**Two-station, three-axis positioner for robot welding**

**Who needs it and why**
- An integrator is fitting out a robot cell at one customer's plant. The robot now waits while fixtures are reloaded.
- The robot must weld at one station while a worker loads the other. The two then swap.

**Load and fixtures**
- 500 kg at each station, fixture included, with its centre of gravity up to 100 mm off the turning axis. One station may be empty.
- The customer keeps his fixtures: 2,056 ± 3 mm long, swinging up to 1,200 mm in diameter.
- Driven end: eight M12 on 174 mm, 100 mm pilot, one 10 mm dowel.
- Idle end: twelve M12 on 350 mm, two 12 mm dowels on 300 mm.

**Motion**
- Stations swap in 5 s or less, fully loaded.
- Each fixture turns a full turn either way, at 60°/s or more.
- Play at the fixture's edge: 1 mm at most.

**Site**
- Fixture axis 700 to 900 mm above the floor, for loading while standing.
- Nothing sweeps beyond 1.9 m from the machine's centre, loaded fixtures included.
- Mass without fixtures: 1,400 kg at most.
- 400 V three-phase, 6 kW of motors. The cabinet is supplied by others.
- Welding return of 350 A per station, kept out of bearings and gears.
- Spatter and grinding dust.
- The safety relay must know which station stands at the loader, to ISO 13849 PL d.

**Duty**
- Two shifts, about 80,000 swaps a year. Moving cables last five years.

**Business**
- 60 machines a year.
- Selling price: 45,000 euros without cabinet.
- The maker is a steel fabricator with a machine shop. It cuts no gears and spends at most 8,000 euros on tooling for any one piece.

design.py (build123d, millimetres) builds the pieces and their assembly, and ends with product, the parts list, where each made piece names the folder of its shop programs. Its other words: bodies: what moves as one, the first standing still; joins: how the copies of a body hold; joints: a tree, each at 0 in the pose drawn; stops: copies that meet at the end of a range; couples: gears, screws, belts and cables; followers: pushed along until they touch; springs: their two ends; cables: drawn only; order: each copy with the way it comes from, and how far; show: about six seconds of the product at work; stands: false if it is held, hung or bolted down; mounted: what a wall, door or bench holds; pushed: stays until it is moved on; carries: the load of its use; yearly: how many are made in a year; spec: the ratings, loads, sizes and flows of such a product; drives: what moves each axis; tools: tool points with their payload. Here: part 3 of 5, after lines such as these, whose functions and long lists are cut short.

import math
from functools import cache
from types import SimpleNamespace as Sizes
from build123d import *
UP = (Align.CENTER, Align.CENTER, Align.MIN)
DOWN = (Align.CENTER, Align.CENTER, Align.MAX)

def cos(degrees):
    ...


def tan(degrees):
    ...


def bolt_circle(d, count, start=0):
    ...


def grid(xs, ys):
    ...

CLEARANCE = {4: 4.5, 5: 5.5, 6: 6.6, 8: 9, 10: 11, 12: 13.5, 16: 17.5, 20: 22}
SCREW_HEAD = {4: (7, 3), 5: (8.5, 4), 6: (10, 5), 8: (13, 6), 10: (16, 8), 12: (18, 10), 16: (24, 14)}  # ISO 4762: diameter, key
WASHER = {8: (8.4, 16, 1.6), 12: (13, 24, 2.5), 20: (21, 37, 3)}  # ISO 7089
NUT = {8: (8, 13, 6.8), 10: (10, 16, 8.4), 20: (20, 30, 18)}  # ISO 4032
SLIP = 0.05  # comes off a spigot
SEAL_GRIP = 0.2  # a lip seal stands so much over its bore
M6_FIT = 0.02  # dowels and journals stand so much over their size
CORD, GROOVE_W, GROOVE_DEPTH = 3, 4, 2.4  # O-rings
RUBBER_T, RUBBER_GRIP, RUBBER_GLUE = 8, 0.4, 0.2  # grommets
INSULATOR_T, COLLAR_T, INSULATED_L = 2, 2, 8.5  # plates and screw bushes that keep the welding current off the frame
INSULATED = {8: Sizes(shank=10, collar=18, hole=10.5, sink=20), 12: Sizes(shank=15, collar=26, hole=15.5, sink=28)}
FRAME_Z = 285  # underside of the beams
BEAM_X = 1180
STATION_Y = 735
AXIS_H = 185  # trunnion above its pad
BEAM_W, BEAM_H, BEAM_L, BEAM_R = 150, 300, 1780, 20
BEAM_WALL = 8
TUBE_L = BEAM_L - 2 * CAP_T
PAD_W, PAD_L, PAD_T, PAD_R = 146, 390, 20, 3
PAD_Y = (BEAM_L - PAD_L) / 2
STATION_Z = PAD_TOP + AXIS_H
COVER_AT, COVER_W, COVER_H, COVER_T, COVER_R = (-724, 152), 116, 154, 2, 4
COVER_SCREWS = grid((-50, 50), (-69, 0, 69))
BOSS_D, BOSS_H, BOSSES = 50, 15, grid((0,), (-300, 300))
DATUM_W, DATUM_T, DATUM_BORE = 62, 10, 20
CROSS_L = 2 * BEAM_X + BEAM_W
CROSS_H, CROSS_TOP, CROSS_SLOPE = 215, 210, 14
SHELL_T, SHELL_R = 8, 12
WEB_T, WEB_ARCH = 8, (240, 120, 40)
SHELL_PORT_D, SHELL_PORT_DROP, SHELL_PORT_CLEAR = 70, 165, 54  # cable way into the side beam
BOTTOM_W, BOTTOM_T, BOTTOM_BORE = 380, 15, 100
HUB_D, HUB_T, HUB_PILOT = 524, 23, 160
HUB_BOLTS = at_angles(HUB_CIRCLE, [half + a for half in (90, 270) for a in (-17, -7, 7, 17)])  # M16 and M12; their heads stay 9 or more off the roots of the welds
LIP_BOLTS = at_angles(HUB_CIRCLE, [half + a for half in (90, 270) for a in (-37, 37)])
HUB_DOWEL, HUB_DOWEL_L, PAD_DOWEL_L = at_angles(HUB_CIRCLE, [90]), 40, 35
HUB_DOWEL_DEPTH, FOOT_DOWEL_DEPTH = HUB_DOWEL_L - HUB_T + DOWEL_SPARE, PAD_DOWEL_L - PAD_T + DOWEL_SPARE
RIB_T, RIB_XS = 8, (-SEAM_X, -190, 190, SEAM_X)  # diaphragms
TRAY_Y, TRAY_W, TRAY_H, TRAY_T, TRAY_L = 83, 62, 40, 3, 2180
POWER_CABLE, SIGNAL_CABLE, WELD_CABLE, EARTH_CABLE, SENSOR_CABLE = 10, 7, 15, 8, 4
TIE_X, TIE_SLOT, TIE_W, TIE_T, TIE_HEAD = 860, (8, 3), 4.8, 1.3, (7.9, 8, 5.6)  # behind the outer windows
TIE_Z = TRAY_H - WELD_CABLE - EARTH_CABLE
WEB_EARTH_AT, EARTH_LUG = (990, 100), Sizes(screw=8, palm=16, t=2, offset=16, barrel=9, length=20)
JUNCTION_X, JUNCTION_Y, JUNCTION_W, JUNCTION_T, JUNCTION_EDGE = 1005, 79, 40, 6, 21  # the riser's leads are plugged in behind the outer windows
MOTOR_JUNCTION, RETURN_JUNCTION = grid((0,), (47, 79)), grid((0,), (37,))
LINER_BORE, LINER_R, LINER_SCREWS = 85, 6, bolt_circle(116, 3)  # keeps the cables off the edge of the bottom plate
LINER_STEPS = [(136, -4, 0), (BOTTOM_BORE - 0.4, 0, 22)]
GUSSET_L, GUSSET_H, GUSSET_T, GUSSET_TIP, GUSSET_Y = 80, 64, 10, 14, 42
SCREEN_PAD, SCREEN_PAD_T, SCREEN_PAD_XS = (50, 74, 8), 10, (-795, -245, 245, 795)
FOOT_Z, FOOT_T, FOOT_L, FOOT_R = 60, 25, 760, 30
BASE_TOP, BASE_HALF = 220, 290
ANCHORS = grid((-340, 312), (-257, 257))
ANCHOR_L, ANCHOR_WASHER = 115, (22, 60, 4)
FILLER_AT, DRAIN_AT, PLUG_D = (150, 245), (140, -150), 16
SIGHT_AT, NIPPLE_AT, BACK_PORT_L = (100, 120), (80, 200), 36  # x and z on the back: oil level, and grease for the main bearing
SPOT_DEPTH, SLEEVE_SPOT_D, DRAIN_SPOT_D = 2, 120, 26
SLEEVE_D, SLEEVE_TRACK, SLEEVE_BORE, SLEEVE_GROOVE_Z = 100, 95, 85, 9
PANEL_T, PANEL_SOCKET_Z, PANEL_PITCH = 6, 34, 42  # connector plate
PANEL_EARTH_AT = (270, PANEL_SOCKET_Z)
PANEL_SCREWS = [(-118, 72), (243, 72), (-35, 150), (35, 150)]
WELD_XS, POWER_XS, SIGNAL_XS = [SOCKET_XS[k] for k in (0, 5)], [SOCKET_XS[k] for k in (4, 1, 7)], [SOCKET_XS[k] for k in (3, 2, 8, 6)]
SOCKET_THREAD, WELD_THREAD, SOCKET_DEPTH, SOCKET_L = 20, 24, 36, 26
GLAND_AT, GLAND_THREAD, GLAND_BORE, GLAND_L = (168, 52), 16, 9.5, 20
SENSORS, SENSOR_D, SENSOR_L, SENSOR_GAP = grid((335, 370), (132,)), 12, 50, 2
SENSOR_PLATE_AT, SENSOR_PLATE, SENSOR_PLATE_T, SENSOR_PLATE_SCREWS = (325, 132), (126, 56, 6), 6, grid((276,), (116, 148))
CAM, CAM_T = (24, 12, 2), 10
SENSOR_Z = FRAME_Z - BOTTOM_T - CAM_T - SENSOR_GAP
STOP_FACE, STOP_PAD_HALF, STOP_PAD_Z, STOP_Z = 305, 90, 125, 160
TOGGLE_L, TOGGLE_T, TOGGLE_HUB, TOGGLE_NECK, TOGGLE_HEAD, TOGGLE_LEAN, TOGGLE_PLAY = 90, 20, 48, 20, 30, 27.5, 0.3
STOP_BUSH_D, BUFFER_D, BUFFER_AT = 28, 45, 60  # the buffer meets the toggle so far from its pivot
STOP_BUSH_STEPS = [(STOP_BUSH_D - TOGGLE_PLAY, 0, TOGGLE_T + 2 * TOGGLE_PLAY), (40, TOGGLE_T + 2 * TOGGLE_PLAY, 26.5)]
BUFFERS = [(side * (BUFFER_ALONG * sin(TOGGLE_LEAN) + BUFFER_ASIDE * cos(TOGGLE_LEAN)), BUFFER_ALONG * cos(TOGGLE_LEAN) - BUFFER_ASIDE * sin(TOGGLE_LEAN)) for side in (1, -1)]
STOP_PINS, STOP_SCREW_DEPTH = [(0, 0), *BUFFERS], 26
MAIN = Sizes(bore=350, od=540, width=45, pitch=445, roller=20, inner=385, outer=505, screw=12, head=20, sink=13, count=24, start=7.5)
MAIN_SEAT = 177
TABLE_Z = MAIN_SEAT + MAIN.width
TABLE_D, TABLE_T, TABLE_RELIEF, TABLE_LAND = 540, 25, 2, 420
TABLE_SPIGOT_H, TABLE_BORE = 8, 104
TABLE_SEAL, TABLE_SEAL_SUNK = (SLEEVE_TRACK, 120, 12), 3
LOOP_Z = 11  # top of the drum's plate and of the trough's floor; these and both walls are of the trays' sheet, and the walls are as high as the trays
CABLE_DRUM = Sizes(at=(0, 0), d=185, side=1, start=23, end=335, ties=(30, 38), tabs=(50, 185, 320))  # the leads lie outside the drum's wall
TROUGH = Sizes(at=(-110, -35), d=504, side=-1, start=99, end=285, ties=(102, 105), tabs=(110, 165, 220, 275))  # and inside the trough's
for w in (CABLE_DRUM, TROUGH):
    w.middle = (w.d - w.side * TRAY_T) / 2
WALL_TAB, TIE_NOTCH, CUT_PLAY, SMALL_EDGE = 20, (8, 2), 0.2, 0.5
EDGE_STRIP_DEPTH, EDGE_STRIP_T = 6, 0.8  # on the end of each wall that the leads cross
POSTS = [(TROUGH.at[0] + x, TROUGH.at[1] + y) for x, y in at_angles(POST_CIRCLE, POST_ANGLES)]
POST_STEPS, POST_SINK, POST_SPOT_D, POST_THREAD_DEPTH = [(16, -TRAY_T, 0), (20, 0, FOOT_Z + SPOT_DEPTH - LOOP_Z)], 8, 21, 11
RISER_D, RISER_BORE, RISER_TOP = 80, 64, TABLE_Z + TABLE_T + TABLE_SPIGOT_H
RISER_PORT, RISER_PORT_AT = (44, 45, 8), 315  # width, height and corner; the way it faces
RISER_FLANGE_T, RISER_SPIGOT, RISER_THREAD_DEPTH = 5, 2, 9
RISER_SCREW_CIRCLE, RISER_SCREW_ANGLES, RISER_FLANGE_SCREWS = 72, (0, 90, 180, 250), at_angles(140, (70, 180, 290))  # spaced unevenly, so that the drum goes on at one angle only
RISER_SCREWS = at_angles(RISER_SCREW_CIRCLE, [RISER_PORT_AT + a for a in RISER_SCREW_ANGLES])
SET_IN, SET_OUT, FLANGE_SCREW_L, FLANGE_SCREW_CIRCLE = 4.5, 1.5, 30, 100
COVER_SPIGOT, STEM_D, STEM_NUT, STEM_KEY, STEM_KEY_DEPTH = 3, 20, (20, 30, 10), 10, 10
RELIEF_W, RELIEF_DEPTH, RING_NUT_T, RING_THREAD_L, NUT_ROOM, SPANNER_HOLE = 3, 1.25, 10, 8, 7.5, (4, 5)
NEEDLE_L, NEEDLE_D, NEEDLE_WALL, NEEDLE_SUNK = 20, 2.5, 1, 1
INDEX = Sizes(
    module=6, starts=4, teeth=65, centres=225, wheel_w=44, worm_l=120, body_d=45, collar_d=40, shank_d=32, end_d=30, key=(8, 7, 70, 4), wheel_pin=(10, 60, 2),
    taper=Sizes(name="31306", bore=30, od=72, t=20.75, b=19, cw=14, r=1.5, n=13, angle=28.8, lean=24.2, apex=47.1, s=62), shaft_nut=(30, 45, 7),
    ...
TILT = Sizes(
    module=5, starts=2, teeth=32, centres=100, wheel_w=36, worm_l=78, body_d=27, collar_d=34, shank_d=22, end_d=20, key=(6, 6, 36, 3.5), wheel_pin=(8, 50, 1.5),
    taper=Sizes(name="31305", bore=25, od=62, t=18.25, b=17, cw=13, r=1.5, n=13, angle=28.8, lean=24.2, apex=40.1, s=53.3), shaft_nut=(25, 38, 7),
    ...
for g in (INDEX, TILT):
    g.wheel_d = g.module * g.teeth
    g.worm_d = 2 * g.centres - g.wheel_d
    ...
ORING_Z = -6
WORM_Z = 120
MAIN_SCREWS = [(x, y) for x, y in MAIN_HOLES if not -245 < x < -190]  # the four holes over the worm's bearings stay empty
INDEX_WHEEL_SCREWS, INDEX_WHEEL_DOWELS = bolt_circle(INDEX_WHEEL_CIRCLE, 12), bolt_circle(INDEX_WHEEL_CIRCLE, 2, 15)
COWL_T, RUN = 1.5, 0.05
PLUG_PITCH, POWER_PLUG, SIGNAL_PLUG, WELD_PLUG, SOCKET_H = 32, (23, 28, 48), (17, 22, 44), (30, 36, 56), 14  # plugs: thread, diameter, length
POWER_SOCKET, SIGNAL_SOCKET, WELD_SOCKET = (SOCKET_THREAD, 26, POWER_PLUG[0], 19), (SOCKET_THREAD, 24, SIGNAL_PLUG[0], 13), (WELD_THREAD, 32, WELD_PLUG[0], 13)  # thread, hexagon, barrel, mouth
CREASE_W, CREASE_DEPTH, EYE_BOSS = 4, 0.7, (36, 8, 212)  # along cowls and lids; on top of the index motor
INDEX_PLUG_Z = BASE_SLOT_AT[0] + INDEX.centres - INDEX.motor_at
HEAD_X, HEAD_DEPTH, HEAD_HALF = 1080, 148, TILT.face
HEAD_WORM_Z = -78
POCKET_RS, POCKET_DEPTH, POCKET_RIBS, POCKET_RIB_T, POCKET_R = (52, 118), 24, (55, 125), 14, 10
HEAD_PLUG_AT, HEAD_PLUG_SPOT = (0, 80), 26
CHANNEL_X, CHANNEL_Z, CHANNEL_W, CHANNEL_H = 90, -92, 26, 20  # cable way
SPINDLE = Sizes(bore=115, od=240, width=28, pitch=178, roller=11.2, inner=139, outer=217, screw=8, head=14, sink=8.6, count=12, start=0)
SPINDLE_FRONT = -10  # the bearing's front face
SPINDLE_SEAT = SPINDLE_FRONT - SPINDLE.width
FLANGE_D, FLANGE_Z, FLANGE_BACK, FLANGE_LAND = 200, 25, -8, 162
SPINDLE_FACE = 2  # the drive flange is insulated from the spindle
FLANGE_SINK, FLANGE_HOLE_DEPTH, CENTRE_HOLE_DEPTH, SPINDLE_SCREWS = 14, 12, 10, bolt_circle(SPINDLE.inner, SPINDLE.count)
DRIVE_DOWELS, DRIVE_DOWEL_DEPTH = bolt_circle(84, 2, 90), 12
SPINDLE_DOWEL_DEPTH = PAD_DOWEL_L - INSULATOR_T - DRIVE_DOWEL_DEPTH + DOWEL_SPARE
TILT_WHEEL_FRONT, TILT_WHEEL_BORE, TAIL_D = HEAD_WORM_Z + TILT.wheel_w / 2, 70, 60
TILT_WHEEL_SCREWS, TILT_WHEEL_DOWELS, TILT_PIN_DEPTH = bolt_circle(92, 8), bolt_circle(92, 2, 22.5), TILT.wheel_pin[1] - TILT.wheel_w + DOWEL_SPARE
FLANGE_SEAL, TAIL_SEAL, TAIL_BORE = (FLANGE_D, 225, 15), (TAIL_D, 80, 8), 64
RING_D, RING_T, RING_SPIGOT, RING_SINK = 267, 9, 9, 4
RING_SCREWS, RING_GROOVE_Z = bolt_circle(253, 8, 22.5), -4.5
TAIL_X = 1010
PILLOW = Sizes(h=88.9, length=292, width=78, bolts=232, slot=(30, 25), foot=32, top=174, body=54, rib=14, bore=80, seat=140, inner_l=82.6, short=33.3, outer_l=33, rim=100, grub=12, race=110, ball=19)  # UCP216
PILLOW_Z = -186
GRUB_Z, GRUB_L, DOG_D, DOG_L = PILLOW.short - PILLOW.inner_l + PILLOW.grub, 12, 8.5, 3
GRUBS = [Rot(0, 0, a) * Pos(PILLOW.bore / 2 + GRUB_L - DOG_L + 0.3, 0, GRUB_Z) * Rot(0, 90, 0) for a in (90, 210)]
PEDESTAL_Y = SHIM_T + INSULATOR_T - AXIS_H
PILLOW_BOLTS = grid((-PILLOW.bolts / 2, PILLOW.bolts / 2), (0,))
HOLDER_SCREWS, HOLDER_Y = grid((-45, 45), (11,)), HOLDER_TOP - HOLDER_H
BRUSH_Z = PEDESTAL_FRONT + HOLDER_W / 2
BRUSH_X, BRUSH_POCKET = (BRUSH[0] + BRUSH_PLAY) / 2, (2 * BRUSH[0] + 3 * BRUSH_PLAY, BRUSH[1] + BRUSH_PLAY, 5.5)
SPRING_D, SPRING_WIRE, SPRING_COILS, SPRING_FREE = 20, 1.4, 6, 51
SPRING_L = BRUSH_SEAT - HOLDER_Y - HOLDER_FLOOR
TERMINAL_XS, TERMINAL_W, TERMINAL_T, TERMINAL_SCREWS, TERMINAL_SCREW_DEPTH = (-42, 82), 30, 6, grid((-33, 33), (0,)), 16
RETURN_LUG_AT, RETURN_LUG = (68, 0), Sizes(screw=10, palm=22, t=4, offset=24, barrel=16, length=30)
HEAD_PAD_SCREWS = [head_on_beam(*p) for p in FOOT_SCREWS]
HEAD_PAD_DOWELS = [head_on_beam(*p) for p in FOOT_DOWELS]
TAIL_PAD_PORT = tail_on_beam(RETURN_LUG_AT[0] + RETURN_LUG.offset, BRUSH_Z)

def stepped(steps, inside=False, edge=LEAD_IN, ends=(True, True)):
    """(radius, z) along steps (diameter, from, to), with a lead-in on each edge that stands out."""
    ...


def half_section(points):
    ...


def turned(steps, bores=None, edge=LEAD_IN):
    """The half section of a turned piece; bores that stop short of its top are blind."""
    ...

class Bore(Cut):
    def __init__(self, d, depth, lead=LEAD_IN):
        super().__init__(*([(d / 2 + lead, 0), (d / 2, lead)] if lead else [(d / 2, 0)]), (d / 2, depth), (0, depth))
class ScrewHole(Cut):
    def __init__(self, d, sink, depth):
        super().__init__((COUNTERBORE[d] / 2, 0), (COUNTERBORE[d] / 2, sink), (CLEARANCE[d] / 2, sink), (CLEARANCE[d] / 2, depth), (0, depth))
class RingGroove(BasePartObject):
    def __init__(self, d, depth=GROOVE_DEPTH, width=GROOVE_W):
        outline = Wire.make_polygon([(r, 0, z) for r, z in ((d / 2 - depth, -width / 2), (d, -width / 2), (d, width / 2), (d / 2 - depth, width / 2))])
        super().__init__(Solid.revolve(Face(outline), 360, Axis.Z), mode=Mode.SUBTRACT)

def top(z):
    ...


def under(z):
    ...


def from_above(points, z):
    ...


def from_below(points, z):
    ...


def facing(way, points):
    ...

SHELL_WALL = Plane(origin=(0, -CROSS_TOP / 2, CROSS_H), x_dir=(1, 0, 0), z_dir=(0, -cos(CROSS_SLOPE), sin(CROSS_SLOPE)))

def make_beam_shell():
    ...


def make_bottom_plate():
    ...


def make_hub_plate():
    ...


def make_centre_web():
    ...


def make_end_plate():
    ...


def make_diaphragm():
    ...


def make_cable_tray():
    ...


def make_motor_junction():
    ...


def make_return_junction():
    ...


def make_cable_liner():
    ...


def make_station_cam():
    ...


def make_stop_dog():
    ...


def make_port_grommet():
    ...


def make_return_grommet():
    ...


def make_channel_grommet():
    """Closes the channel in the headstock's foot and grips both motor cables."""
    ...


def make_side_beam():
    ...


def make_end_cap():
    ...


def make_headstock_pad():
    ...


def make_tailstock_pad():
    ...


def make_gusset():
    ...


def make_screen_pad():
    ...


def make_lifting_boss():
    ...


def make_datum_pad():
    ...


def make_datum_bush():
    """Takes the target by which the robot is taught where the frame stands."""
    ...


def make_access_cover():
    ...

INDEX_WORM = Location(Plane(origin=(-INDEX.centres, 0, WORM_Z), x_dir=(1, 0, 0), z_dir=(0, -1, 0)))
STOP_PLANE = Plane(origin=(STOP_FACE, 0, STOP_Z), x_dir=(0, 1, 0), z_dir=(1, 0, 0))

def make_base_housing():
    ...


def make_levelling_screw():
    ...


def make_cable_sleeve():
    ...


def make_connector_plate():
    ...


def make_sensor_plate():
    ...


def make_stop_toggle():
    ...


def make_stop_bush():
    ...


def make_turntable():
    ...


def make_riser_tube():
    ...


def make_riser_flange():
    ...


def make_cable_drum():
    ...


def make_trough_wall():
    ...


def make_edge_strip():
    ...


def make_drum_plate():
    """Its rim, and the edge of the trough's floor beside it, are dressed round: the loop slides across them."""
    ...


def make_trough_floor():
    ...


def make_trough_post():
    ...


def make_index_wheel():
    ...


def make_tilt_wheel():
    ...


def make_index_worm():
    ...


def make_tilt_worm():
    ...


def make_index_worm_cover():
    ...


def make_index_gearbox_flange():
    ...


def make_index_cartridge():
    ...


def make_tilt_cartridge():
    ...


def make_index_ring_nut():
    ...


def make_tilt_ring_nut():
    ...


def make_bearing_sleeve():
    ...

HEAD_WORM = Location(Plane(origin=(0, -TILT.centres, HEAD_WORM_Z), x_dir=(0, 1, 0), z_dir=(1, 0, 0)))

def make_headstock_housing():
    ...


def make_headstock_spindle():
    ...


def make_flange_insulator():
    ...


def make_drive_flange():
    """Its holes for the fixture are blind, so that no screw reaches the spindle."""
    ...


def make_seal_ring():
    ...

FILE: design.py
def make_brush_spring():
    with BuildPart() as spring:
        Cylinder(SPRING_D / 2, SPRING_L, align=UP)
        Cylinder(SPRING_D / 2 - SPRING_WIRE, SPRING_L, align=UP, mode=Mode.SUBTRACT)
    return spring.part


# ==== Bought: gearmotors. Gearboxes stand on the crossing of their shafts, motors on the gearbox's face

def pinion_r(g, distance):
    return distance / g.bevel - 0.2


def make_gearbox_case(g):
    half, (sleeve, seat, width) = g.box_w / 2, g.box_bearing
    with BuildPart() as case:
        with BuildSketch() as outline:
            Polygon(*g.box_outline, align=None)
            fillet(outline.vertices(), g.box_r)
        extrude(amount=half, both=True)
        chamfer(case.edges().group_by(Axis.Z)[-1], 4)
        with Locations(top(half)):
            for d, height in (g.box_ring, g.box_cap):
                Cylinder(d / 2, height, align=UP)
        chamfer(case.edges().group_by(Axis.Z)[-1], 2)
        with Locations(top(-half)):
            Cylinder((seat - SLIP) / 2, 3, align=DOWN)
        if g is INDEX:
            with Locations((30, -78, half)):  # oil plug boss
                Cylinder(21, 10, align=UP)
            with BuildSketch(top(half)):  # cast pockets
                Polygon((92, -112), (150, -112), (128, -62), align=None)
                Polygon((84, 86), (84, 52), (118, 6), (140, 22), (140, 86), align=None)
                Polygon((-62, -56), (-4, -62), (-4, -94), (-62, -94), align=None)
            extrude(amount=-16, mode=Mode.SUBTRACT)
            with Locations(*((25, 82, z) for z in (-40, -10, 20))):  # cooling grooves
                Box(110, 8, 12, mode=Mode.SUBTRACT)
        else:
            with Locations((4, -50, 0), (4, 50, 0)):  # mounting pads
                Box(60, 8, 62)
            with Locations(top(half)), Locations((50, 0), (-44, 0)):  # oil plugs
                Cylinder(6, 6, align=UP)
                with Locations((0, 0, 6)):
                    Bore(6, 4, 0)
            with Locations(top(half + g.box_cap[1])):  # the cap's centre plug
                Bore(g.box_cap[0] / 2, 2)
        Cylinder(g.box_room, g.box_w - 2 * width - 8, mode=Mode.SUBTRACT)
        Cylinder(seat / 2, g.box_w - 8, mode=Mode.SUBTRACT)
        with Locations(top(half)):
            Cylinder(sleeve / 2 + 1, 2 * g.box_w, align=DOWN, mode=Mode.SUBTRACT)
        with Locations(Plane.YZ):
            Cylinder(g.shaft_d / 2 + 6, g.motor_at, align=UP, mode=Mode.SUBTRACT)
        with Locations(*from_above(g.box_screws, half)):
            ScrewHole(g.screw, g.box_sink, g.box_w)
    return case.part


def make_gearbox_output(g):
    """Hollow shaft and crown wheel; the teeth and the helical stage are left out"""
    half, bore, outside = g.box_w / 2 - 1, g.end_d / 2, (g.box_bearing[0] - RUN) / 2
    inner, back, land = 0.7 * g.crown, -g.crown / g.bevel - 8, g.box_w / 2 - g.box_bearing[2] - 4 - RUN
    with BuildPart() as output:
        revolve(half_section([(bore, -half), (outside, -half), (outside, -land), (outside + 3, -land), (outside + 3, back), (g.crown, back), (g.crown, -g.crown / g.bevel), (inner, -inner / g.bevel), (inner, back + 6), (outside + 3, back + 6), (outside + 3, land), (outside, land), (outside, half), (bore, half)]), Axis.Z)
        Box(bore + g.key[1] - g.key[3] + 0.3, g.key[0], g.box_w, align=(Align.MIN, Align.CENTER, Align.CENTER), mode=Mode.SUBTRACT)
    return output.part


def make_ball_bearing(bore, od, width):
    with BuildPart() as bearing:
        revolve(turned([(od, 0, width)], [(bore, 0, width)], 0.6), Axis.Z)
        with BuildSketch(Plane.XY, top(width)):
            Circle((2 * od + bore) / 6 + 1)
            Circle((od + 2 * bore) / 6 - 1, mode=Mode.SUBTRACT)
        extrude(amount=0.8, both=True, mode=Mode.SUBTRACT)
    return bearing.part


def motor_outline(g, grow=0):
    with BuildSketch() as outline:
        Rectangle(g.motor_w + 2 * grow, g.motor_w + 2 * grow)
        chamfer(outline.vertices(), g.motor_corner + 0.6 * grow)
    return outline.sketch


def motor_bearing_zs(g):
    return 4, g.frame_end - g.motor_bearing[2] - 2


def plug_places(g):
    """Power and encoder socket; each plug stands on z = 0 of its place."""
    if g is INDEX:
        return facing((-1, 0, 0), [(-g.motor_w / 2 - COWL_T - SOCKET_H, 12, INDEX_PLUG_Z + k * PLUG_PITCH / 2) for k in (-1, 1)])
    return facing((0, 0, -1), [((g.motor_w + g.terminal[2]) / 2, k * PLUG_PITCH / 2, g.terminal_z - g.terminal[1] / 2 - SOCKET_H) for k in (-1, 1)])

def make_motor_housing(g):
    stator, _, start, end = g.stator
    lid_w, lid_l, lid_h = g.terminal
    with BuildPart() as housing:
        Cylinder(g.motor_flange[0] / 2, g.motor_flange[1], align=UP)
        chamfer(housing.edges().group_by(Axis.Z)[-1], 4)
        Cylinder(g.neck[0] / 2, g.neck[1], align=UP)
        with Locations(top(g.motor_flange[1] / 2)), PolarLocations(g.neck[0] / 2 - 2, 12, 15):
            Box(10, 5, g.neck[1] - g.motor_flange[1] / 2, align=UP)
        extrude(top(g.neck[1]) * motor_outline(g), g.frame_end - g.neck[1])
        with Locations(top(g.neck[1])), PolarLocations(g.motor_w / 2, 4), Locations(*grid((0,), (-0.2 * g.motor_w, 0.2 * g.motor_w))):  # cooling grooves
            Box(6, 5, g.frame_end - g.neck[1] - 20, align=UP, mode=Mode.SUBTRACT)
        with BuildSketch(Plane.YZ.offset(g.motor_w / 2 - 4)):  # terminal box
            with Locations((0, g.terminal_z)):
                RectangleRounded(lid_w, lid_l, 8)
        extrude(amount=lid_h + 4)
        chamfer(housing.edges().group_by(Axis.X)[-1], 4)
        with Locations((g.motor_w / 2 + lid_h, 0, g.terminal_z)):
            Box(4, 2 * CREASE_W, lid_l, mode=Mode.SUBTRACT)
        if g is INDEX:
            with Locations(*facing((0, -1, 0), [(0, 4 - g.motor_w / 2, EYE_BOSS[2])])):  # for an eye bolt
                Cylinder(EYE_BOSS[0] / 2, EYE_BOSS[1] + 4, align=UP)
                with Locations((0, 0, EYE_BOSS[1] + 4)):
                    Bore(10, 12)
        extrude(top(g.frame_end) * motor_outline(g, COWL_T + RUN), g.motor_l, mode=Mode.SUBTRACT)
        with Locations(top(start - 18)):
            Cylinder(stator / 2, end - start + 36, align=UP, mode=Mode.SUBTRACT)
        for z in motor_bearing_zs(g):
            with Locations(top(z)):
                Cylinder(g.motor_bearing[1] / 2, g.motor_bearing[2], align=UP, mode=Mode.SUBTRACT)
        Cylinder(g.shaft_d / 2 + 4, g.frame_end, align=UP, mode=Mode.SUBTRACT)
        if g is TILT:
            for place, plug in zip(plug_places(g), (POWER_PLUG, SIGNAL_PLUG)):
                with Locations(place):
                    Cylinder(plug[0] / 2, SOCKET_H, align=DOWN)
    return housing.part


def make_motor_stator(g):
    outside, bore, start, end = g.stator
    with BuildPart() as stator:
        revolve(turned([(outside - 8, start - 15, start), (outside, start, end), (outside - 8, end, end + 15)], [(bore + 6, start - 15, start), (bore, start, end), (bore + 6, end, end + 15)], 2), Axis.Z)
    return stator.part


def encoder_z(g):
    return g.frame_end + g.brake[1]


def make_motor_rotor(g):
    """Shaft, magnets and bevel pinion."""
    _, bore, start, end = g.stator
    tip, heel = 0.7 * g.crown, g.crown
    steps = [(g.shaft_d - RUN, heel + 4 - g.motor_at, start), (bore - 1.6, start, end), (g.shaft_d - RUN, end, encoder_z(g) - 2), (10, encoder_z(g) - 2, encoder_z(g) + 14)]
    with BuildPart() as rotor:
        revolve(turned(steps), Axis.Z)
        with Locations(top(tip - g.motor_at)):
            Cone(pinion_r(g, tip), pinion_r(g, heel), heel - tip, align=UP)
            Cylinder(pinion_r(g, tip), heel - tip + 4, align=UP)
    return rotor.part


def make_motor_brake(g):
    """Friction flange, armature and coil body."""
    d, length = g.brake
    with BuildPart() as brake:
        revolve(turned([(d, 0, length)], [(g.shaft_d + 4, 0, 5), (d - 18, 5, 13.2), (g.shaft_d + 4, 13.2, length)]), Axis.Z)
        with Locations(top(20)):
            RingGroove(d, 6, 0.6)
    return brake.part


def make_brake_disc(g):
    with BuildPart() as disc:
        revolve(turned([(g.brake[0] - 22, 5.1, 13.1)], [(g.shaft_d - RUN, 5.1, 13.1)]), Axis.Z)
    return disc.part


def make_encoder(g):
    d, length = g.encoder
    with BuildPart() as encoder:
        revolve(turned([(d, 0, length)], [(14, 0, 4), (d - 4, 4, length - 2)]), Axis.Z)
    return encoder.part


def make_encoder_disc(g):
    with BuildPart() as disc:
        revolve(turned([(16, 6, 12), (g.encoder[0] - 12, 12, 14)], [(10, 6, 14)], 0.3), Axis.Z)
    return disc.part


def make_encoder_board(g):
    with BuildPart() as board:
        with Locations(top(17)):
            Cylinder(g.encoder[0] / 2 - 2, 1.6, align=UP)
            with Locations((g.encoder[0] / 2 - 12, 0)):
                Box(8, 10, 2, align=DOWN)
            Box(14, 14, 4, align=UP)
    return board.part


def make_motor_cowl(g):
    length = g.motor_l - g.frame_end
    with BuildPart() as cowl:
        for grow, mode in ((COWL_T, Mode.ADD), (0, Mode.SUBTRACT)):
            extrude(top(g.frame_end) * motor_outline(g, grow), length - g.cowl_edge, mode=mode)
            loft([top(g.motor_l - g.cowl_edge) * motor_outline(g, grow), top(g.motor_l - COWL_T + grow) * motor_outline(g, grow - g.cowl_edge)], ruled=True, mode=mode)
        extrude(top(g.frame_end) * (motor_outline(g) - motor_outline(g, -COWL_T)), 4)
        extrude(top(g.cowl_seam) * (motor_outline(g, 2 * COWL_T) - motor_outline(g, COWL_T / 2)), 4)
        corner = (g.motor_w - g.motor_corner) / 2 / cos(45)
        for radius, count, start in ((g.motor_w / 2, 2, 0), (corner, 4, 45)):  # creases
            with Locations(top(g.frame_end + 4)), PolarLocations(radius + COWL_T, count, start):
                Box(2 * CREASE_DEPTH, CREASE_W, length - g.cowl_edge - 8, align=UP, mode=Mode.SUBTRACT)
        with Locations(top(g.motor_l)):
            Cylinder(g.motor_w / 2 - g.cowl_edge - 4, 0.6, align=DOWN, mode=Mode.SUBTRACT)
        if g is INDEX:
            for place, plug in zip(plug_places(g), (POWER_PLUG, SIGNAL_PLUG)):
                with Locations(place):
                    Cylinder(plug[0] / 2, SOCKET_H, align=DOWN)
    return cowl.part


# ==== Bought: bearings and seals

def make_crossed_outer_ring(b):
    p, h, c = b.pitch / 2 + 0.25, b.roller * 0.707, b.width / 2
    with BuildPart() as ring:
        revolve(half_section([(p, 0), (b.od / 2, 0), (b.od / 2, b.width), (p, b.width), (p, c + h), (p + h, c), (p, c - h)]), Axis.Z)
        chamfer(ring.edges().filter_by(GeomType.CIRCLE).group_by(SortBy.RADIUS)[-1], 1.5)
        with Locations(*from_above(bolt_circle(b.outer, b.count, b.start), b.width)):
            CounterBoreHole(CLEARANCE[b.screw] / 2, b.head / 2, b.sink)
    return ring.part


def make_crossed_inner_ring(b):
    """The row of rollers is one ridge on this ring"""
    p, h, c = b.pitch / 2, b.roller * 0.707, b.width / 2
    with BuildPart() as ring:
        revolve(half_section([(b.bore / 2, 0), (p - 0.25, 0), (p - 0.25, c - h), (p, c - h), (p + h, c), (p, c + h), (p - 0.25, c + h), (p - 0.25, b.width), (b.bore / 2, b.width)]), Axis.Z)
        chamfer(ring.edges().filter_by(GeomType.CIRCLE).group_by(SortBy.RADIUS)[0], 1.5)
        with Locations(*from_below(bolt_circle(b.inner, b.count), 0)):
            if b is MAIN:
                ScrewHole(b.screw, b.sink, b.width)
            else:
                Bore(b.screw, b.width, 0)
    return ring.part


def make_taper_cup(b):
    with BuildPart() as ring:
        Cylinder(b.od / 2, b.cw, align=UP)
        fillet(ring.edges().filter_by(GeomType.CIRCLE).sort_by(Axis.Z)[0], b.r)
        Cone(0.04 + b.apex * tan(b.angle), 0.04 + (b.cw + b.apex) * tan(b.angle), b.cw, align=UP, mode=Mode.SUBTRACT)
    return ring.part


def make_taper_cone(b):
    half, long = b.angle - b.lean, 0.68 * b.b
    low, high = b.t - 0.87 * b.b, b.t - 0.19 * b.b
    r_low, r_high = ((z + b.apex) * tan(b.lean - half) + 0.3 for z in (low, high))
    with BuildPart() as ring:
        revolve(half_section([(b.bore / 2, b.t - b.b), (r_low + 0.9, b.t - b.b), (r_low + 0.9, low), (r_low, low), (r_high, high), (r_high + 2.6, high), (r_high + 2.6, b.t), (b.bore / 2 + b.r, b.t), (b.bore / 2, b.t - b.r)]), Axis.Z)
        with Locations(*[Rot(0, 0, 360 * (k + 0.5) / b.n) * Pos(0, 0, -b.apex) * Rot(0, b.lean, 0) * Pos(0, 0, b.s) for k in range(b.n)]):
            Cone((b.s - long / 2) * tan(half), (b.s + long / 2) * tan(half), long)
    return ring.part


def make_needle_cup(b):
    with BuildPart() as cup:
        Cylinder(b.od / 2, NEEDLE_L)
        fillet(cup.edges().filter_by(GeomType.CIRCLE), 0.8 * NEEDLE_WALL)
        Cylinder(b.od / 2 - NEEDLE_WALL, NEEDLE_L - 2 * NEEDLE_WALL, mode=Mode.SUBTRACT)
        Cylinder(b.bore / 2 + 0.2 * NEEDLE_D, NEEDLE_L, mode=Mode.SUBTRACT)
    return Pos(0, 0, NEEDLE_L / 2) * cup.part


def make_needles(b):
    middle, room = (b.bore + NEEDLE_D) / 2, NEEDLE_L - 2 * NEEDLE_WALL
    with BuildPart() as needles:
        Cylinder(middle + 0.25 * NEEDLE_D, room - 0.2)  # the cage
        Cylinder(middle - 0.2 * NEEDLE_D, room, mode=Mode.SUBTRACT)
        with PolarLocations(middle, b.n):
            Cylinder(NEEDLE_D / 2 - 0.01, room - 0.4 * NEEDLE_D - 0.6)
    return Pos(0, 0, NEEDLE_L / 2) * needles.part


def make_pillow_housing():
    b, hub = PILLOW, PILLOW.top - PILLOW.h
    with BuildPart() as housing:
        with BuildSketch():
            RectangleRounded(b.length, b.width, 14)
        extrude(amount=b.foot)
        fillet(housing.edges().group_by(Axis.Z)[-1], 3)
        with BuildSketch(Plane.XZ):
            with Locations((0, b.h)):
                Circle(hub)
        extrude(amount=b.body / 2, both=True)
        for foot, shoulder, height, width in ((1.06, 1.04, b.h, b.body - 10), (1.11, 1.06, 0.8 * b.h, b.rib)):  # shoulders, and a rib on each
            with BuildSketch(Plane.XZ):
                Polygon((-foot * hub, b.foot / 2), (foot * hub, b.foot / 2), (shoulder * hub, height), (-shoulder * hub, height), align=None)
            extrude(amount=width / 2, both=True)
        with Locations(Pos(0, 0, b.h) * Rot(0, -40, 0)):  # grease nipple
            Cylinder(4, hub + 3, align=UP)
            Cylinder(2.5, hub + 8, align=UP)
        with Locations((0, 0, b.h)):
            Sphere(b.seat / 2 - 0.01, mode=Mode.SUBTRACT)  # K7
        Box(1.7 * hub, b.width - 14, 0.6 * b.foot, mode=Mode.SUBTRACT)
        with BuildSketch():
            with Locations(*PILLOW_BOLTS):
                SlotOverall(*b.slot)
        extrude(amount=b.foot, mode=Mode.SUBTRACT)
    return housing.part


def make_pillow_outer_ring():
    b = PILLOW
    with BuildPart() as ring:
        Sphere(b.seat / 2)
        Cylinder(b.seat, b.outer_l, mode=Mode.INTERSECT)
        Cylinder(b.rim / 2 + RUN, b.outer_l, mode=Mode.SUBTRACT)
        Torus(b.race / 2, b.ball / 2 + RUN, mode=Mode.SUBTRACT)
        with Locations((0, 0, -b.outer_l / 2), (0, 0, b.outer_l / 2)):
            Cylinder(0.2 * b.rim + 0.3 * b.seat, 2.4, mode=Mode.SUBTRACT)
    return ring.part


def make_pillow_inner_ring():
    """The row of balls is one bead on this ring"""
    b = PILLOW
    with BuildPart() as ring:
        revolve(turned([(b.rim, b.short - b.inner_l, b.short)], [(b.bore, b.short - b.inner_l, b.short)], 0.6), Axis.Z)
        Torus(b.race / 2, b.ball / 2)
        with Locations(*GRUBS):
            Cylinder(b.grub / 2, 2 * GRUB_L, mode=Mode.SUBTRACT)
    return ring.part


def make_lip_seal(d, od, w):
    """DIN 3760 A; the air side lies on z = 0."""
    r, h = d / 2, (od + SEAL_GRIP - d) / 2
    lip = min(w, h)
    ring = [(0.93, 0), (1, 0.1), (1, 0.9), (0.93, 1), (0.76, 1), (0.72, 0.95), (0.72, 0.28)]
    edge = [(0.3, 0.28), (0.25, 0.42), (0.4, 0.6), (0.4, 0.85), (0.3, 0.95), (0.23, 0.95), (0, 0.72), (0.2, 0.28), (0.22, 0)]
    with BuildPart() as seal:
        revolve(half_section([(r + a * h, b * w) for a, b in ring] + [(r + a * lip, b * w) for a, b in edge]), Axis.Z)
    return seal.part


def make_o_ring(bore):
    with BuildPart() as ring:
        Torus((o_ring_size(bore) + CORD) / 2, CORD / 2)
    return ring.part


def o_ring_size(bore):
    return round(bore - 2 * GROOVE_DEPTH)


# ==== Bought: fasteners and electrics

@cache
def make_screw(d, length):
    head, key = SCREW_HEAD[d]
    with BuildPart() as screw:
        revolve(half_section([(0, -length), (d / 2 - 0.6, -length), (d / 2, 0.6 - length), (d / 2, 0), (head / 2, 0), (head / 2, 0.9 * d), (head / 2 - 0.09 * d, d), (0, d)]), Axis.Z)
        with BuildSketch(top(d)):
            RegularPolygon(key / 2, 6, major_radius=False)
        extrude(amount=-0.55 * d, mode=Mode.SUBTRACT)
    return screw.part


def hexagon(across, height):
    with BuildPart() as body:
        with BuildSketch():
            RegularPolygon(across / 2, 6, major_radius=False)
        extrude(amount=height)
        revolve(turned([(1.16 * across, 0, height)], edge=0.08 * across), Axis.Z, mode=Mode.INTERSECT)
    return body.part


def make_bolt(length):
    with BuildPart() as bolt:  # ISO 4017 M20
        add(hexagon(30, 12.5))
        revolve(half_section([(0, 0), *stepped([(20, -length, 0)], edge=0.6, ends=(True, False))[::-1], (0, -length)]), Axis.Z)
    return bolt.part


def make_nut(d, across, height):
    with BuildPart() as nut:
        add(hexagon(across, height))
        Hole(d / 2)
    return nut.part


def make_washer(bore, d, t):
    with BuildPart() as washer:
        Cylinder(d / 2, t, align=UP)
        Hole(bore / 2)
    return washer.part


@cache
def make_pin(d, start, end, edge=1):
    with BuildPart() as pin:
        revolve(turned([(d, start, end)], edge=edge), Axis.Z)
    return pin.part


def make_grub_screw():
    with BuildPart() as screw:
        revolve(turned([(DOG_D, -GRUB_L, DOG_L - GRUB_L), (PILLOW.grub, DOG_L - GRUB_L, 0)], edge=0.4), Axis.Z)
        with BuildSketch():
            RegularPolygon(PILLOW.grub / 4, 6, major_radius=False)
        extrude(amount=-0.4 * GRUB_L, mode=Mode.SUBTRACT)
    return screw.part


def make_dowel(d, length):
    return make_pin(d + M6_FIT, 0, length)


def make_key(width, height, length, _):
    with BuildPart() as key:
        with BuildSketch():
            SlotOverall(length, width)
        extrude(amount=height)
    return key.part


def make_slotted_nut(d, od, width):
    with BuildPart() as nut:  # DIN 981
        revolve(turned([(od, 0, width)], [(d, 0, width)]), Axis.Z)
        with PolarLocations(od / 2, 4, 45):
            Box(0.07 * od, 0.1 * od, width, align=UP, mode=Mode.SUBTRACT)
    return nut.part


def make_spring_pin(d, length, wall):
    with BuildPart() as pin:  # ISO 8752
        revolve(turned([(d, -length, 0)], [(d - 2 * wall, -length, 0)], 0.5), Axis.Z)
        Box(0.12 * d, d, length, align=(Align.CENTER, Align.MAX, Align.MAX), mode=Mode.SUBTRACT)
    return pin.part


def make_insulating_bush(d):
    with BuildPart() as bush:
        revolve(turned([(INSULATED[d].shank, -INSULATED_L, 0), (INSULATED[d].collar, 0, COLLAR_T)], [(d + 0.2, -INSULATED_L, COLLAR_T)], 0), Axis.Z)
    return bush.part


def make_oil_plug():
    with BuildPart() as plug:  # DIN 908
        revolve(turned([(PLUG_D, -12, 0), (21, 0, 3)], edge=0.5), Axis.Z)
        with BuildSketch(top(3)):
            RegularPolygon(4, 6, major_radius=False)
        extrude(amount=-7.5, mode=Mode.SUBTRACT)
    return plug.part


def make_sight_glass():
    with BuildPart() as glass:
        revolve(turned([(PLUG_D, -12, 0)], edge=0.5), Axis.Z)
        add(hexagon(22, 7))
        with Locations(top(7), under(-12)):
            Bore(11, 3, 0.5)
    return glass.part


def make_grease_nipple():
    with BuildPart() as nipple:  # DIN 71412 A, M8 x 1
        Cylinder(4, 5.5, align=DOWN)
        chamfer(nipple.edges().group_by(Axis.Z)[0], 0.6)
        with BuildSketch():
            RegularPolygon(9 / 2, 6, major_radius=False, rotation=30)
        extrude(amount=3)
        revolve(half_section([(0, 3), (3, 3), (2.45, 4.4), (2.45, 5.8), (3.25, 6.8), (3.25, 7.9), (1.6, 10.5), (0, 10.5)]), Axis.Z)
        with Locations(top(10.5)):
            Cylinder(1, 1, mode=Mode.SUBTRACT)
            with Locations((0, 0, -0.9)):
                Sphere(0.9)
        with Locations(top(3)):
            Cylinder(1.25, 8.5, align=DOWN, mode=Mode.SUBTRACT)
    return nipple.part


def make_lug(s):
    with BuildPart() as lug:
        with BuildSketch():
            Circle(s.palm / 2)
            Rectangle(s.offset, s.barrel, align=(Align.MAX, Align.CENTER))
            Circle((s.screw + 0.4) / 2, mode=Mode.SUBTRACT)
        extrude(amount=s.t)
        with Locations((-s.offset, 0)):
            Cylinder(s.barrel / 2, s.length, align=UP)
    return lug.part


def make_cable_tie(d, low=TIE_Z, corner=0.7):
    """Drawn closed through a wall's slot, over its edge and round cables of that size; the wall's outer face lies on y = 0."""
    with BuildPart() as tie:
        with BuildSketch(Plane.YZ) as loop:
            for grow, mode in ((TIE_T, Mode.ADD), (0, Mode.SUBTRACT)):
                with BuildSketch(mode=Mode.PRIVATE) as outline:
                    Polygon(*((y, z) for y, z in ((grow, low - grow), (grow, TRAY_H + grow), (-TRAY_T - d - grow, TRAY_H + grow), (-TRAY_T - d - grow, low - grow))), align=None)
                    fillet(outline.vertices().group_by(Axis.X)[0], corner * d + grow)
                add(outline.sketch, mode=mode)
        extrude(loop.sketch, TIE_W / 2, both=True)
        with Locations((0, 0, TRAY_H)):
            Box(*TIE_HEAD, align=(Align.CENTER, Align.MIN, Align.MAX))
    return tie.part


def make_socket(thread, across, barrel, mouth):
    """A keyed panel socket, screwed in from outside; its back shell covers the contacts and clamps the cable."""
    with BuildPart() as socket:
        revolve(turned([(thread - 3, -SOCKET_DEPTH, -12), (thread, -12, 0), (barrel, 0, SOCKET_L)], edge=0.5), Axis.Z)
        add(hexagon(across, 6))
        with Locations(top(SOCKET_L)):
            Bore(mouth, 14, 0.5)
            with Locations((0, mouth / 2, -1)):
                Box(3, 3, 13, align=DOWN)
    return socket.part


def make_gland():
    with BuildPart() as gland:
        revolve(turned([(GLAND_THREAD, -PANEL_T, 0), (GLAND_THREAD + 1, 0, GLAND_L)], edge=1), Axis.Z)
        for z, height in ((0, 4), (8, 9)):
            add(Pos(0, 0, z) * hexagon(18, height))
        Hole(GLAND_BORE / 2)
    return gland.part


def make_cable_plug(thread, d, length):
    with BuildPart() as plug:
        revolve(turned([(d, -10, 8), (d - 4, 8, length - 22), (d - 9, length - 22, length - 10)], [(thread, -10, 0)]), Axis.Z)
    return plug.part


def make_sensor():
    with BuildPart() as sensor:
        revolve(turned([(SENSOR_D, 0, SENSOR_L), (7, SENSOR_L, SENSOR_L + 6)], edge=0.5), Axis.Z)
    return sensor.part


# ==== Places

HALVES = [Location(), Rot(0, 0, 180)]
FRAME = Pos(0, 0, FRAME_Z)
BEAMS = [half * Pos(BEAM_X, 0, FRAME_Z) for half in HALVES]
INWARD = dict(x_dir=(0, -1, 0), z_dir=(-1, 0, 0))
HEADS = [half * Location(Plane(origin=(HEAD_X, -STATION_Y, STATION_Z), **INWARD)) for half in HALVES]  # station A, station B
TAILS = [half * Location(Plane(origin=(TAIL_X, STATION_Y, STATION_Z), **INWARD)) for half in HALVES[::-1]]
TILT_WORMS = [head * HEAD_WORM for head in HEADS]
TABLE = Pos(0, 0, TABLE_Z)
PANEL = Location(Plane.XZ.offset(-BASE_HALF - PANEL_T))
FLIP, UPRIGHT = Rot(180, 0, 0), Rot(-90, 0, 0)
COVERS = [beam * Location(Plane.YZ.offset(BEAM_W / 2)) * Pos(*COVER_AT) for beam in BEAMS]
PEDESTALS = [tail * Pos(0, PEDESTAL_Y, PILLOW_Z) * UPRIGHT for tail in TAILS]
HOLDERS = [tail * Pos(0, HOLDER_Y, BRUSH_Z) * UPRIGHT for tail in TAILS]
BRUSHES = [holder * half * Pos(BRUSH_X, 0) for holder in HOLDERS for half in HALVES]
RETURN_LUGS = [holder * Pos(*RETURN_LUG_AT, -TERMINAL_T) * Rot(0, 180, 0) for holder in HOLDERS]
MOTOR_JUNCTIONS, RETURN_JUNCTIONS = ([half * Location(Plane(origin=(JUNCTION_X, y, FRAME_Z + TRAY_T), **INWARD)) for half in halves] for y, halves in ((-JUNCTION_Y, HALVES), (JUNCTION_Y, HALVES[::-1])))
POWER_INLETS, SIGNAL_INLETS, WELD_INLETS = ([j * Pos(*at, JUNCTION_T) for j in junctions] for junctions, at in zip((MOTOR_JUNCTIONS, MOTOR_JUNCTIONS, RETURN_JUNCTIONS), MOTOR_JUNCTION + RETURN_JUNCTION))
PLUGGED = Pos(0, 0, SOCKET_L)
UNDERSIDE, STOP = FRAME * Pos(0, 0, -BOTTOM_T), STOP_PLANE.location
PORTS = [half * FRAME * SHELL_WALL.location * Pos(x, -SHELL_PORT_DROP, -SHELL_T) for half in HALVES for x in (-BEAM_X, BEAM_X)]
TRAY_WALLS = [half * FRAME * Pos(0, TRAY_W / 2 - TRAY_Y) for half in HALVES]
for w in (CABLE_DRUM, TROUGH):
    w.place, back_r = Pos(*w.at, LOOP_Z), w.d / 2 - w.side * TRAY_T
    w.strip_place = w.place * Rot(0, 0, w.start + math.degrees(EDGE_STRIP_DEPTH / 2 / w.middle)) * Pos(w.middle, 0)
    w.tie_places = [w.place * Rot(0, 0, a) * Pos(back_r if w is TROUGH else math.sqrt(back_r ** 2 - TIE_HEAD[0] ** 2 / 4), 0) * Rot(0, 0, w.side * 90) for a in w.ties]
REAR = dict(x_dir=(1, 0, 0), z_dir=(0, 1, 0))
LUGS = [PANEL * Pos(*PANEL_EARTH_AT, PANEL_T), FRAME * Location(Plane(origin=(WEB_EARTH_AT[0], WEB_T / 2, WEB_EARTH_AT[1]), **REAR))]
INDEX.worms, TILT.worms = [INDEX_WORM], TILT_WORMS
for g in (INDEX, TILT):
    g.boxes = [w * Pos(0, 0, g.box_z) for w in g.worms]
    g.motors = [box * Location(Plane(origin=(g.motor_at, 0, 0), x_dir=(0, 0, 1), z_dir=(1, 0, 0))) for box in g.boxes]
    g.cartridges = [w * FLIP * Pos(0, 0, g.nose) for w in g.worms]
    g.cups = [c * end for c in g.cartridges for end in (Pos(0, 0, RING_NUT_T), Pos(0, 0, g.pair_end) * FLIP)]
    g.needles = [w * Pos(0, 0, g.needle_z + NEEDLE_SUNK) for w in g.worms]
    g.covers = [w * FLIP * Pos(0, 0, g.face) for w in g.worms]
    g.flanges = [w * Pos(0, 0, g.face) for w in g.worms]


def put(shape, frames, *spots):
    """Copies of a shape at each of the spots in each of the frames."""
    return [frame * spot * shape for frame in frames for spot in spots or [Location()]]


def on_panel(points):
    return [PANEL * place for place in from_below(points, 0)]


if __name__ == "__main__":
    I, T = INDEX, TILT
    assembly = Compound(children=[
        make_base_housing(),  # Base housing-1
        *put(make_levelling_screw(), from_above(ANCHORS, 0)),  # Levelling screw
        *put(make_pin(20, -ANCHOR_L, 0, 0.6), from_above(ANCHORS, ANCHOR_L)),  # Anchor stud
        *put(make_washer(*ANCHOR_WASHER), from_above(ANCHORS, FOOT_Z + FOOT_T)),  # Anchor washer
        *put(make_nut(*NUT[20]), from_above(ANCHORS, FOOT_Z + FOOT_T + ANCHOR_WASHER[2])),  # Anchor nut
        Pos(0, 0, FOOT_Z + SPOT_DEPTH) * make_cable_sleeve(),  # Cable sleeve-1
        Pos(0, 0, FOOT_Z + SPOT_DEPTH + SLEEVE_GROOVE_Z) * make_o_ring(SLEEVE_D),  # Sleeve O-ring-1
        Location(Plane(origin=(SIGHT_AT[0], BASE_HALF, SIGHT_AT[1]), **REAR)) * make_sight_glass(),  # Sight glass-1
        Location(Plane(origin=(NIPPLE_AT[0], BASE_HALF, NIPPLE_AT[1]), **REAR)) * make_grease_nipple(),  # Grease nipple-1
        *put(make_oil_plug(), [*from_above([FILLER_AT], BASE_TOP), *from_below([DRAIN_AT], FOOT_Z + SPOT_DEPTH), *(h * from_below([HEAD_PLUG_AT], POCKET_DEPTH + 1 - HEAD_DEPTH)[0] for h in HEADS)]),  # Oil plug
        PANEL * make_connector_plate(),  # Connector plate-1
        *put(make_screw(8, 20), on_panel(PANEL_SCREWS)),  # Connector plate screw
        *put(make_socket(*POWER_SOCKET), on_panel(grid(POWER_XS, (PANEL_SOCKET_Z,)))),  # Motor socket
        *put(make_socket(*SIGNAL_SOCKET), on_panel(grid(SIGNAL_XS, (PANEL_SOCKET_Z,)))),  # Signal socket
        *put(make_socket(*WELD_SOCKET), on_panel(grid(WELD_XS, (PANEL_SOCKET_Z,)))),  # Welding socket
        *put(make_gland(), on_panel([GLAND_AT])),  # Cable gland
        *put(make_lug(EARTH_LUG), LUGS),  # Earth lug
        LUGS[0] * Pos(0, 0, EARTH_LUG.t) * make_screw(8, 25),  # Earth stud-1
        *put(make_nut(*NUT[8]), on_panel([PANEL_EARTH_AT]), Location(), Pos(0, 0, NUT[8][2])),  # Earth nut
        LUGS[1] * Pos(0, 0, EARTH_LUG.t) * make_screw(8, 10),  # Earth screw-1
        Pos(0, 0, BASE_TOP) * make_sensor_plate(),  # Sensor plate-1
        *put(make_screw(8, 20), from_above(SENSOR_PLATE_SCREWS, BASE_TOP + SENSOR_PLATE_T)),  # Sensor plate screw
        *put(make_sensor(), from_below(SENSORS, SENSOR_Z)),  # Station sensor
        *put(make_nut(SENSOR_D, 15, 2.5), from_above(SENSORS, BASE_TOP + SENSOR_PLATE_T) + from_below(SENSORS, BASE_TOP)),  # Sensor nut
        STOP * Pos(0, 0, TOGGLE_PLAY) * Rot(0, 0, -TOGGLE_LEAN) * make_stop_toggle(),  # Stop toggle-1
        *put(make_stop_bush(), [STOP], *from_above(STOP_PINS, 0)),  # Stop bush
        *put(make_washer(STOP_BUSH_D, BUFFER_D, TOGGLE_T), [STOP], *from_above(BUFFERS, TOGGLE_PLAY)),  # Stop buffer
        *put(make_screw(16, 50), [STOP], *from_above(STOP_PINS, STOP_BUSH_STEPS[-1][2])),  # Stop screw
        Pos(0, 0, MAIN_SEAT) * make_crossed_outer_ring(MAIN),  # Main bearing outer ring-1
        Pos(0, 0, MAIN_SEAT) * make_crossed_inner_ring(MAIN),  # Main bearing inner ring-1
        *put(make_screw(12, 50), from_above(MAIN_SCREWS, TABLE_Z - MAIN.sink)),  # Main outer screw
        *put(make_screw(12, 50), from_below(bolt_circle(MAIN.inner, MAIN.count), MAIN_SEAT + MAIN.sink)),  # Main inner screw
        TABLE * make_turntable(),  # Turntable-1
        TABLE * Pos(0, 0, TABLE_T + TABLE_SPIGOT_H - TABLE_SEAL_SUNK) * FLIP * make_lip_seal(*TABLE_SEAL),  # Turntable seal-1
        Pos(0, 0, RISER_TOP) * make_riser_flange(),  # Riser flange-1
        *put(make_screw(5, 12), from_above(RISER_FLANGE_SCREWS, RISER_TOP + RISER_FLANGE_T)),  # Riser flange screw
        *put(make_screw(4, 12), from_above(RISER_SCREWS, RISER_TOP + RISER_FLANGE_T)),  # Riser screw
        CABLE_DRUM.place * Rot(0, 0, RISER_PORT_AT) * make_riser_tube(),  # Riser tube-1
        CABLE_DRUM.place * make_drum_plate(),  # Drum plate-1
        CABLE_DRUM.place * make_cable_drum(),  # Cable drum-1
        TROUGH.place * make_trough_floor(),  # Trough floor-1
        TROUGH.place * make_trough_wall(),  # Trough wall-1
        *put(make_trough_post(), from_above(POSTS, LOOP_Z)),  # Trough post
        *put(make_screw(6, 55), from_below(POSTS, LOOP_Z - TRAY_T + POST_SINK)),  # Trough screw
        *put(make_edge_strip(), [CABLE_DRUM.strip_place, TROUGH.strip_place]),  # Edge strip
        *put(make_cable_tie(WELD_CABLE + POWER_CABLE, TIE_NOTCH[1], 0.2), CABLE_DRUM.tie_places + TROUGH.tie_places),  # Loop cable tie
        Pos(0, 0, WORM_Z) * Rot(0, 0, 180) * make_index_wheel(),  # Index wheel-1
        *put(make_screw(12, 55), from_below(INDEX_WHEEL_SCREWS, WORM_Z - I.wheel_w / 2)),  # Index wheel screw
        *put(make_spring_pin(*I.wheel_pin), from_below(INDEX_WHEEL_DOWELS, WORM_Z - I.wheel_w / 2)),  # Index wheel dowel
        *put(make_dowel(12, HUB_DOWEL_L), from_above(HUB_DOWEL, TABLE_Z + TABLE_T - HUB_DOWEL_DEPTH)),  # Turntable dowel
        INDEX_WORM * make_index_worm(),  # Index worm-1
        *put(make_key(*I.key), I.worms, Pos(I.end_d / 2 - I.key[3], 0, I.key_z) * Rot(0, 90, 0)),  # Index key
        *put(make_taper_cup(I.taper), I.cups),  # Index bearing cup
        *put(make_taper_cone(I.taper), I.cups),  # Index bearing cone
        INDEX_WORM * Pos(0, 0, I.needle_z) * make_bearing_sleeve(),  # Bearing sleeve-1
        *put(make_slotted_nut(*I.shaft_nut), I.worms, Pos(0, 0, I.cones[0]) * FLIP),  # Index shaft nut
        *put(make_index_cartridge(), I.cartridges),  # Index cartridge
        *put(make_index_ring_nut(), I.cartridges),  # Index ring nut
        *put(make_o_ring(I.cover_bore), I.cartridges, Pos(0, 0, I.cartridge_groove)),  # Index cartridge O-ring
        *put(make_nut(*STEM_NUT), I.covers, Pos(0, 0, I.cover_t)),  # Index lock nut

        *put(make_needle_cup(I.needle), I.needles),  # Index needle cup
        *put(make_needles(I.needle), I.needles),  # Index needles
        *put(make_index_worm_cover(), I.covers),  # Index worm cover
        *put(make_screw(I.screw, I.cover_screw), I.covers, *from_above(I.cover_screws, I.cover_t - I.screw)),  # Index cover screw
        *put(make_index_gearbox_flange(), I.flanges),  # Index gearbox flange
        *put(make_screw(I.screw, FLANGE_SCREW_L), I.flanges, *from_above(I.flange_screws, I.flange_t - I.box_sink)),  # Index flange screw
        *put(make_o_ring(I.bore), I.flanges, Pos(0, 0, ORING_Z)),  # Index O-ring
        *put(make_lip_seal(*I.seal), I.flanges, Pos(0, 0, I.seal_z) * FLIP),  # Index worm seal
        *put(make_screw(I.screw, I.box_screw), I.boxes, *from_above(I.box_screws, I.box_w / 2 - I.box_sink)),  # Index gearbox screw
        *put(make_gearbox_case(I), I.boxes),  # Index gearbox
        *put(make_gearbox_output(I), I.boxes),  # Index gearbox output
        *put(make_ball_bearing(*I.box_bearing), I.boxes, Pos(0, 0, 4 - I.box_w / 2), FLIP * Pos(0, 0, 4 - I.box_w / 2)),  # Index gearbox bearing
        *put(make_motor_housing(I), I.motors),  # Index motor housing
        *put(make_motor_stator(I), I.motors),  # Index stator
        *put(make_motor_rotor(I), I.motors),  # Index rotor
        *put(make_ball_bearing(*I.motor_bearing), I.motors, *(Pos(0, 0, z) for z in motor_bearing_zs(I))),  # Index motor bearing
        *put(make_motor_brake(I), I.motors, Pos(0, 0, I.frame_end)),  # Index brake
        *put(make_brake_disc(I), I.motors, Pos(0, 0, I.frame_end)),  # Index brake disc
        *put(make_encoder(I), I.motors, Pos(0, 0, encoder_z(I))),  # Index encoder
        *put(make_encoder_disc(I), I.motors, Pos(0, 0, encoder_z(I))),  # Index encoder disc
        *put(make_encoder_board(I), I.motors, Pos(0, 0, encoder_z(I))),  # Index encoder board
        *put(make_motor_cowl(I), I.motors),  # Index motor cowl
        FRAME * Pos(0, 0, -BOTTOM_T - HUB_T) * make_hub_plate(),  # Hub plate-1
        *put(make_screw(16, 45), from_above(HUB_BOLTS, FRAME_Z - BOTTOM_T)),  # Hub screw
        *put(make_screw(12, 60), from_above(LIP_BOLTS, FRAME_Z)),  # Long hub screw
        UNDERSIDE * make_bottom_plate(),  # Bottom plate-1
        *put(make_station_cam(), [half * UNDERSIDE * Pos(*at, -CAM_T) for half, at in zip(HALVES, SENSORS)]),  # Station cam
        UNDERSIDE * Location(Plane(origin=(-STOP_FACE, 0, 0), **INWARD)) * make_stop_dog(),  # Stop dog-1
        UNDERSIDE * make_cable_liner(),  # Cable liner-1
        *put(make_screw(5, 12), [UNDERSIDE], *from_below(LINER_SCREWS, LINER_STEPS[0][1])),  # Liner screw
        *put(make_motor_junction(), MOTOR_JUNCTIONS),  # Motor junction
        *put(make_return_junction(), RETURN_JUNCTIONS),  # Return junction
        *put(make_socket(*POWER_SOCKET), POWER_INLETS),  # Motor inlet
        *put(make_socket(*SIGNAL_SOCKET), SIGNAL_INLETS),  # Signal inlet
        *put(make_socket(*WELD_SOCKET), WELD_INLETS),  # Welding inlet
        FRAME * Rot(90, 0, 0) * make_centre_web(),  # Centre web-1
        *put(make_cable_tray(), HALVES, FRAME * Pos(0, -TRAY_Y)),  # Cable tray
        *put(make_cable_tie(POWER_CABLE), TRAY_WALLS, Pos(TIE_X, 0)),  # Motor cable tie
        *put(make_cable_tie(WELD_CABLE), TRAY_WALLS, Pos(-TIE_X, 0)),  # Return cable tie
        *put(make_port_grommet(), PORTS),  # Port grommet
        *put(make_return_grommet(), BEAMS[::-1], Pos(*TAIL_PAD_PORT, BEAM_H + PAD_T - RUBBER_T)),  # Return grommet
        *put(make_channel_grommet(), HEADS, Location(Plane(origin=(HEAD_HALF, CHANNEL_H / 2 - AXIS_H, CHANNEL_Z), x_dir=(0, 0, 1), z_dir=(-1, 0, 0)))),  # Channel grommet
        *put(make_diaphragm(), HALVES, *(Location(Plane(origin=(x, 0, FRAME_Z), **INWARD)) for x in RIB_XS)),  # Diaphragm
        *put(make_beam_shell(), HALVES, FRAME),  # Beam shell
        *put(make_end_plate(), HALVES, *(Location(Plane(origin=(k * (CROSS_L - RIB_T) / 2, 0, FRAME_Z), **INWARD)) for k in (-1, 1))),  # End plate
        *put(make_side_beam(), BEAMS),  # Side beam
        *put(make_end_cap(), BEAMS, *(half * Pos(0, -TUBE_L / 2, BEAM_H / 2) * Rot(90, 0, 0) for half in HALVES)),  # End cap
        *put(make_headstock_pad(), BEAMS, Pos(0, -PAD_Y, BEAM_H)),  # Headstock pad
        *put(make_tailstock_pad(), BEAMS[::-1], Pos(0, PAD_Y, BEAM_H)),  # Tailstock pad
        *put(make_gusset(), HALVES, *(Pos(BEAM_W / 2 - BEAM_X, k * GUSSET_Y, FRAME_Z + CROSS_H) * Rot(90, 0, 0) for k in (-1, 1))),  # Gusset
        *put(make_screen_pad(), from_above(grid(SCREEN_PAD_XS, (0,)), FRAME_Z + CROSS_H)),  # Screen pad
        *put(make_lifting_boss(), BEAMS, *from_above(BOSSES, BEAM_H)),  # Lifting boss
        *put(make_datum_pad(), BEAMS, Pos(0, 0, BEAM_H)),  # Datum pad
        *put(make_datum_bush(), BEAMS, Pos(0, 0, BEAM_H + DATUM_T)),  # Datum bush
        *put(make_access_cover(), COVERS),  # Access cover
        *put(make_screw(5, 10), COVERS, *from_above(COVER_SCREWS, COVER_T)),  # Access cover screw
        *put(make_headstock_housing(), HEADS),  # Headstock housing
        *put(make_screw(16, 50), BEAMS, *from_below(HEAD_PAD_SCREWS, BEAM_H - BEAM_WALL)),  # Headstock screw
        *put(make_dowel(10, PAD_DOWEL_L), BEAMS, *from_above(HEAD_PAD_DOWELS, BEAM_H)),  # Headstock dowel
        *put(make_crossed_outer_ring(SPINDLE), HEADS, Pos(0, 0, SPINDLE_SEAT)),  # Spindle bearing outer ring
        *put(make_crossed_inner_ring(SPINDLE), HEADS, Pos(0, 0, SPINDLE_SEAT)),  # Spindle bearing inner ring
        *put(make_screw(8, 30), HEADS, *from_above(bolt_circle(SPINDLE.outer, SPINDLE.count), SPINDLE_FRONT - SPINDLE.sink)),  # Spindle outer screw
        *put(make_insulating_bush(8), HEADS, *from_above(SPINDLE_SCREWS, FLANGE_Z - FLANGE_SINK)),  # Flange bush
        *put(make_washer(*WASHER[8]), HEADS, *from_above(SPINDLE_SCREWS, FLANGE_Z - FLANGE_SINK + COLLAR_T)),  # Flange washer
        *put(make_screw(8, 45), HEADS, *from_above(SPINDLE_SCREWS, FLANGE_Z - FLANGE_SINK + COLLAR_T + WASHER[8][2])),  # Spindle inner screw
        *put(make_flange_insulator(), HEADS, Pos(0, 0, SPINDLE_FACE)),  # Flange insulator
        *put(make_dowel(10, PAD_DOWEL_L), HEADS, *from_above(DRIVE_DOWELS, SPINDLE_FACE - SPINDLE_DOWEL_DEPTH)),  # Flange dowel
        *put(make_drive_flange(), HEADS),  # Drive flange
        *put(make_headstock_spindle(), HEADS),  # Headstock spindle
        *put(make_tilt_wheel(), HEADS, Pos(0, 0, HEAD_WORM_Z)),  # Tilt wheel
        *put(make_screw(8, 50), HEADS, *from_below(TILT_WHEEL_SCREWS, TILT_WHEEL_FRONT - T.wheel_w)),  # Tilt wheel screw
        *put(make_spring_pin(*T.wheel_pin), HEADS, *from_below(TILT_WHEEL_DOWELS, TILT_WHEEL_FRONT - T.wheel_w)),  # Tilt wheel dowel
        *put(make_seal_ring(), HEADS),  # Seal ring
        *put(make_screw(6, 16), HEADS, *from_above(RING_SCREWS, RING_T - RING_SINK)),  # Seal ring screw
        *put(make_o_ring(SPINDLE.od), HEADS, Pos(0, 0, RING_GROOVE_Z)),  # Seal ring O-ring
        *put(make_lip_seal(*FLANGE_SEAL), HEADS, Pos(0, 0, RING_T) * FLIP),  # Flange seal
        *put(make_lip_seal(*TAIL_SEAL), HEADS, Pos(0, 0, 1 - HEAD_DEPTH)),  # Tail seal
        *put(make_tilt_worm(), T.worms),  # Tilt worm
        *put(make_key(*T.key), T.worms, Pos(T.end_d / 2 - T.key[3], 0, T.key_z) * Rot(0, 90, 0)),  # Tilt key
        *put(make_taper_cup(T.taper), T.cups),  # Tilt bearing cup
        *put(make_taper_cone(T.taper), T.cups),  # Tilt bearing cone
        *put(make_slotted_nut(*T.shaft_nut), T.worms, Pos(0, 0, T.cones[0]) * FLIP),  # Tilt shaft nut
        *put(make_tilt_cartridge(), T.cartridges),  # Tilt cartridge
        *put(make_tilt_ring_nut(), T.cartridges),  # Tilt ring nut
        *put(make_o_ring(T.cover_bore), T.cartridges, Pos(0, 0, T.cartridge_groove)),  # Tilt cartridge O-ring
        *put(make_nut(*STEM_NUT), T.covers, Pos(0, 0, T.cover_t)),  # Tilt lock nut
        *put(make_needle_cup(T.needle), T.needles),  # Tilt needle cup
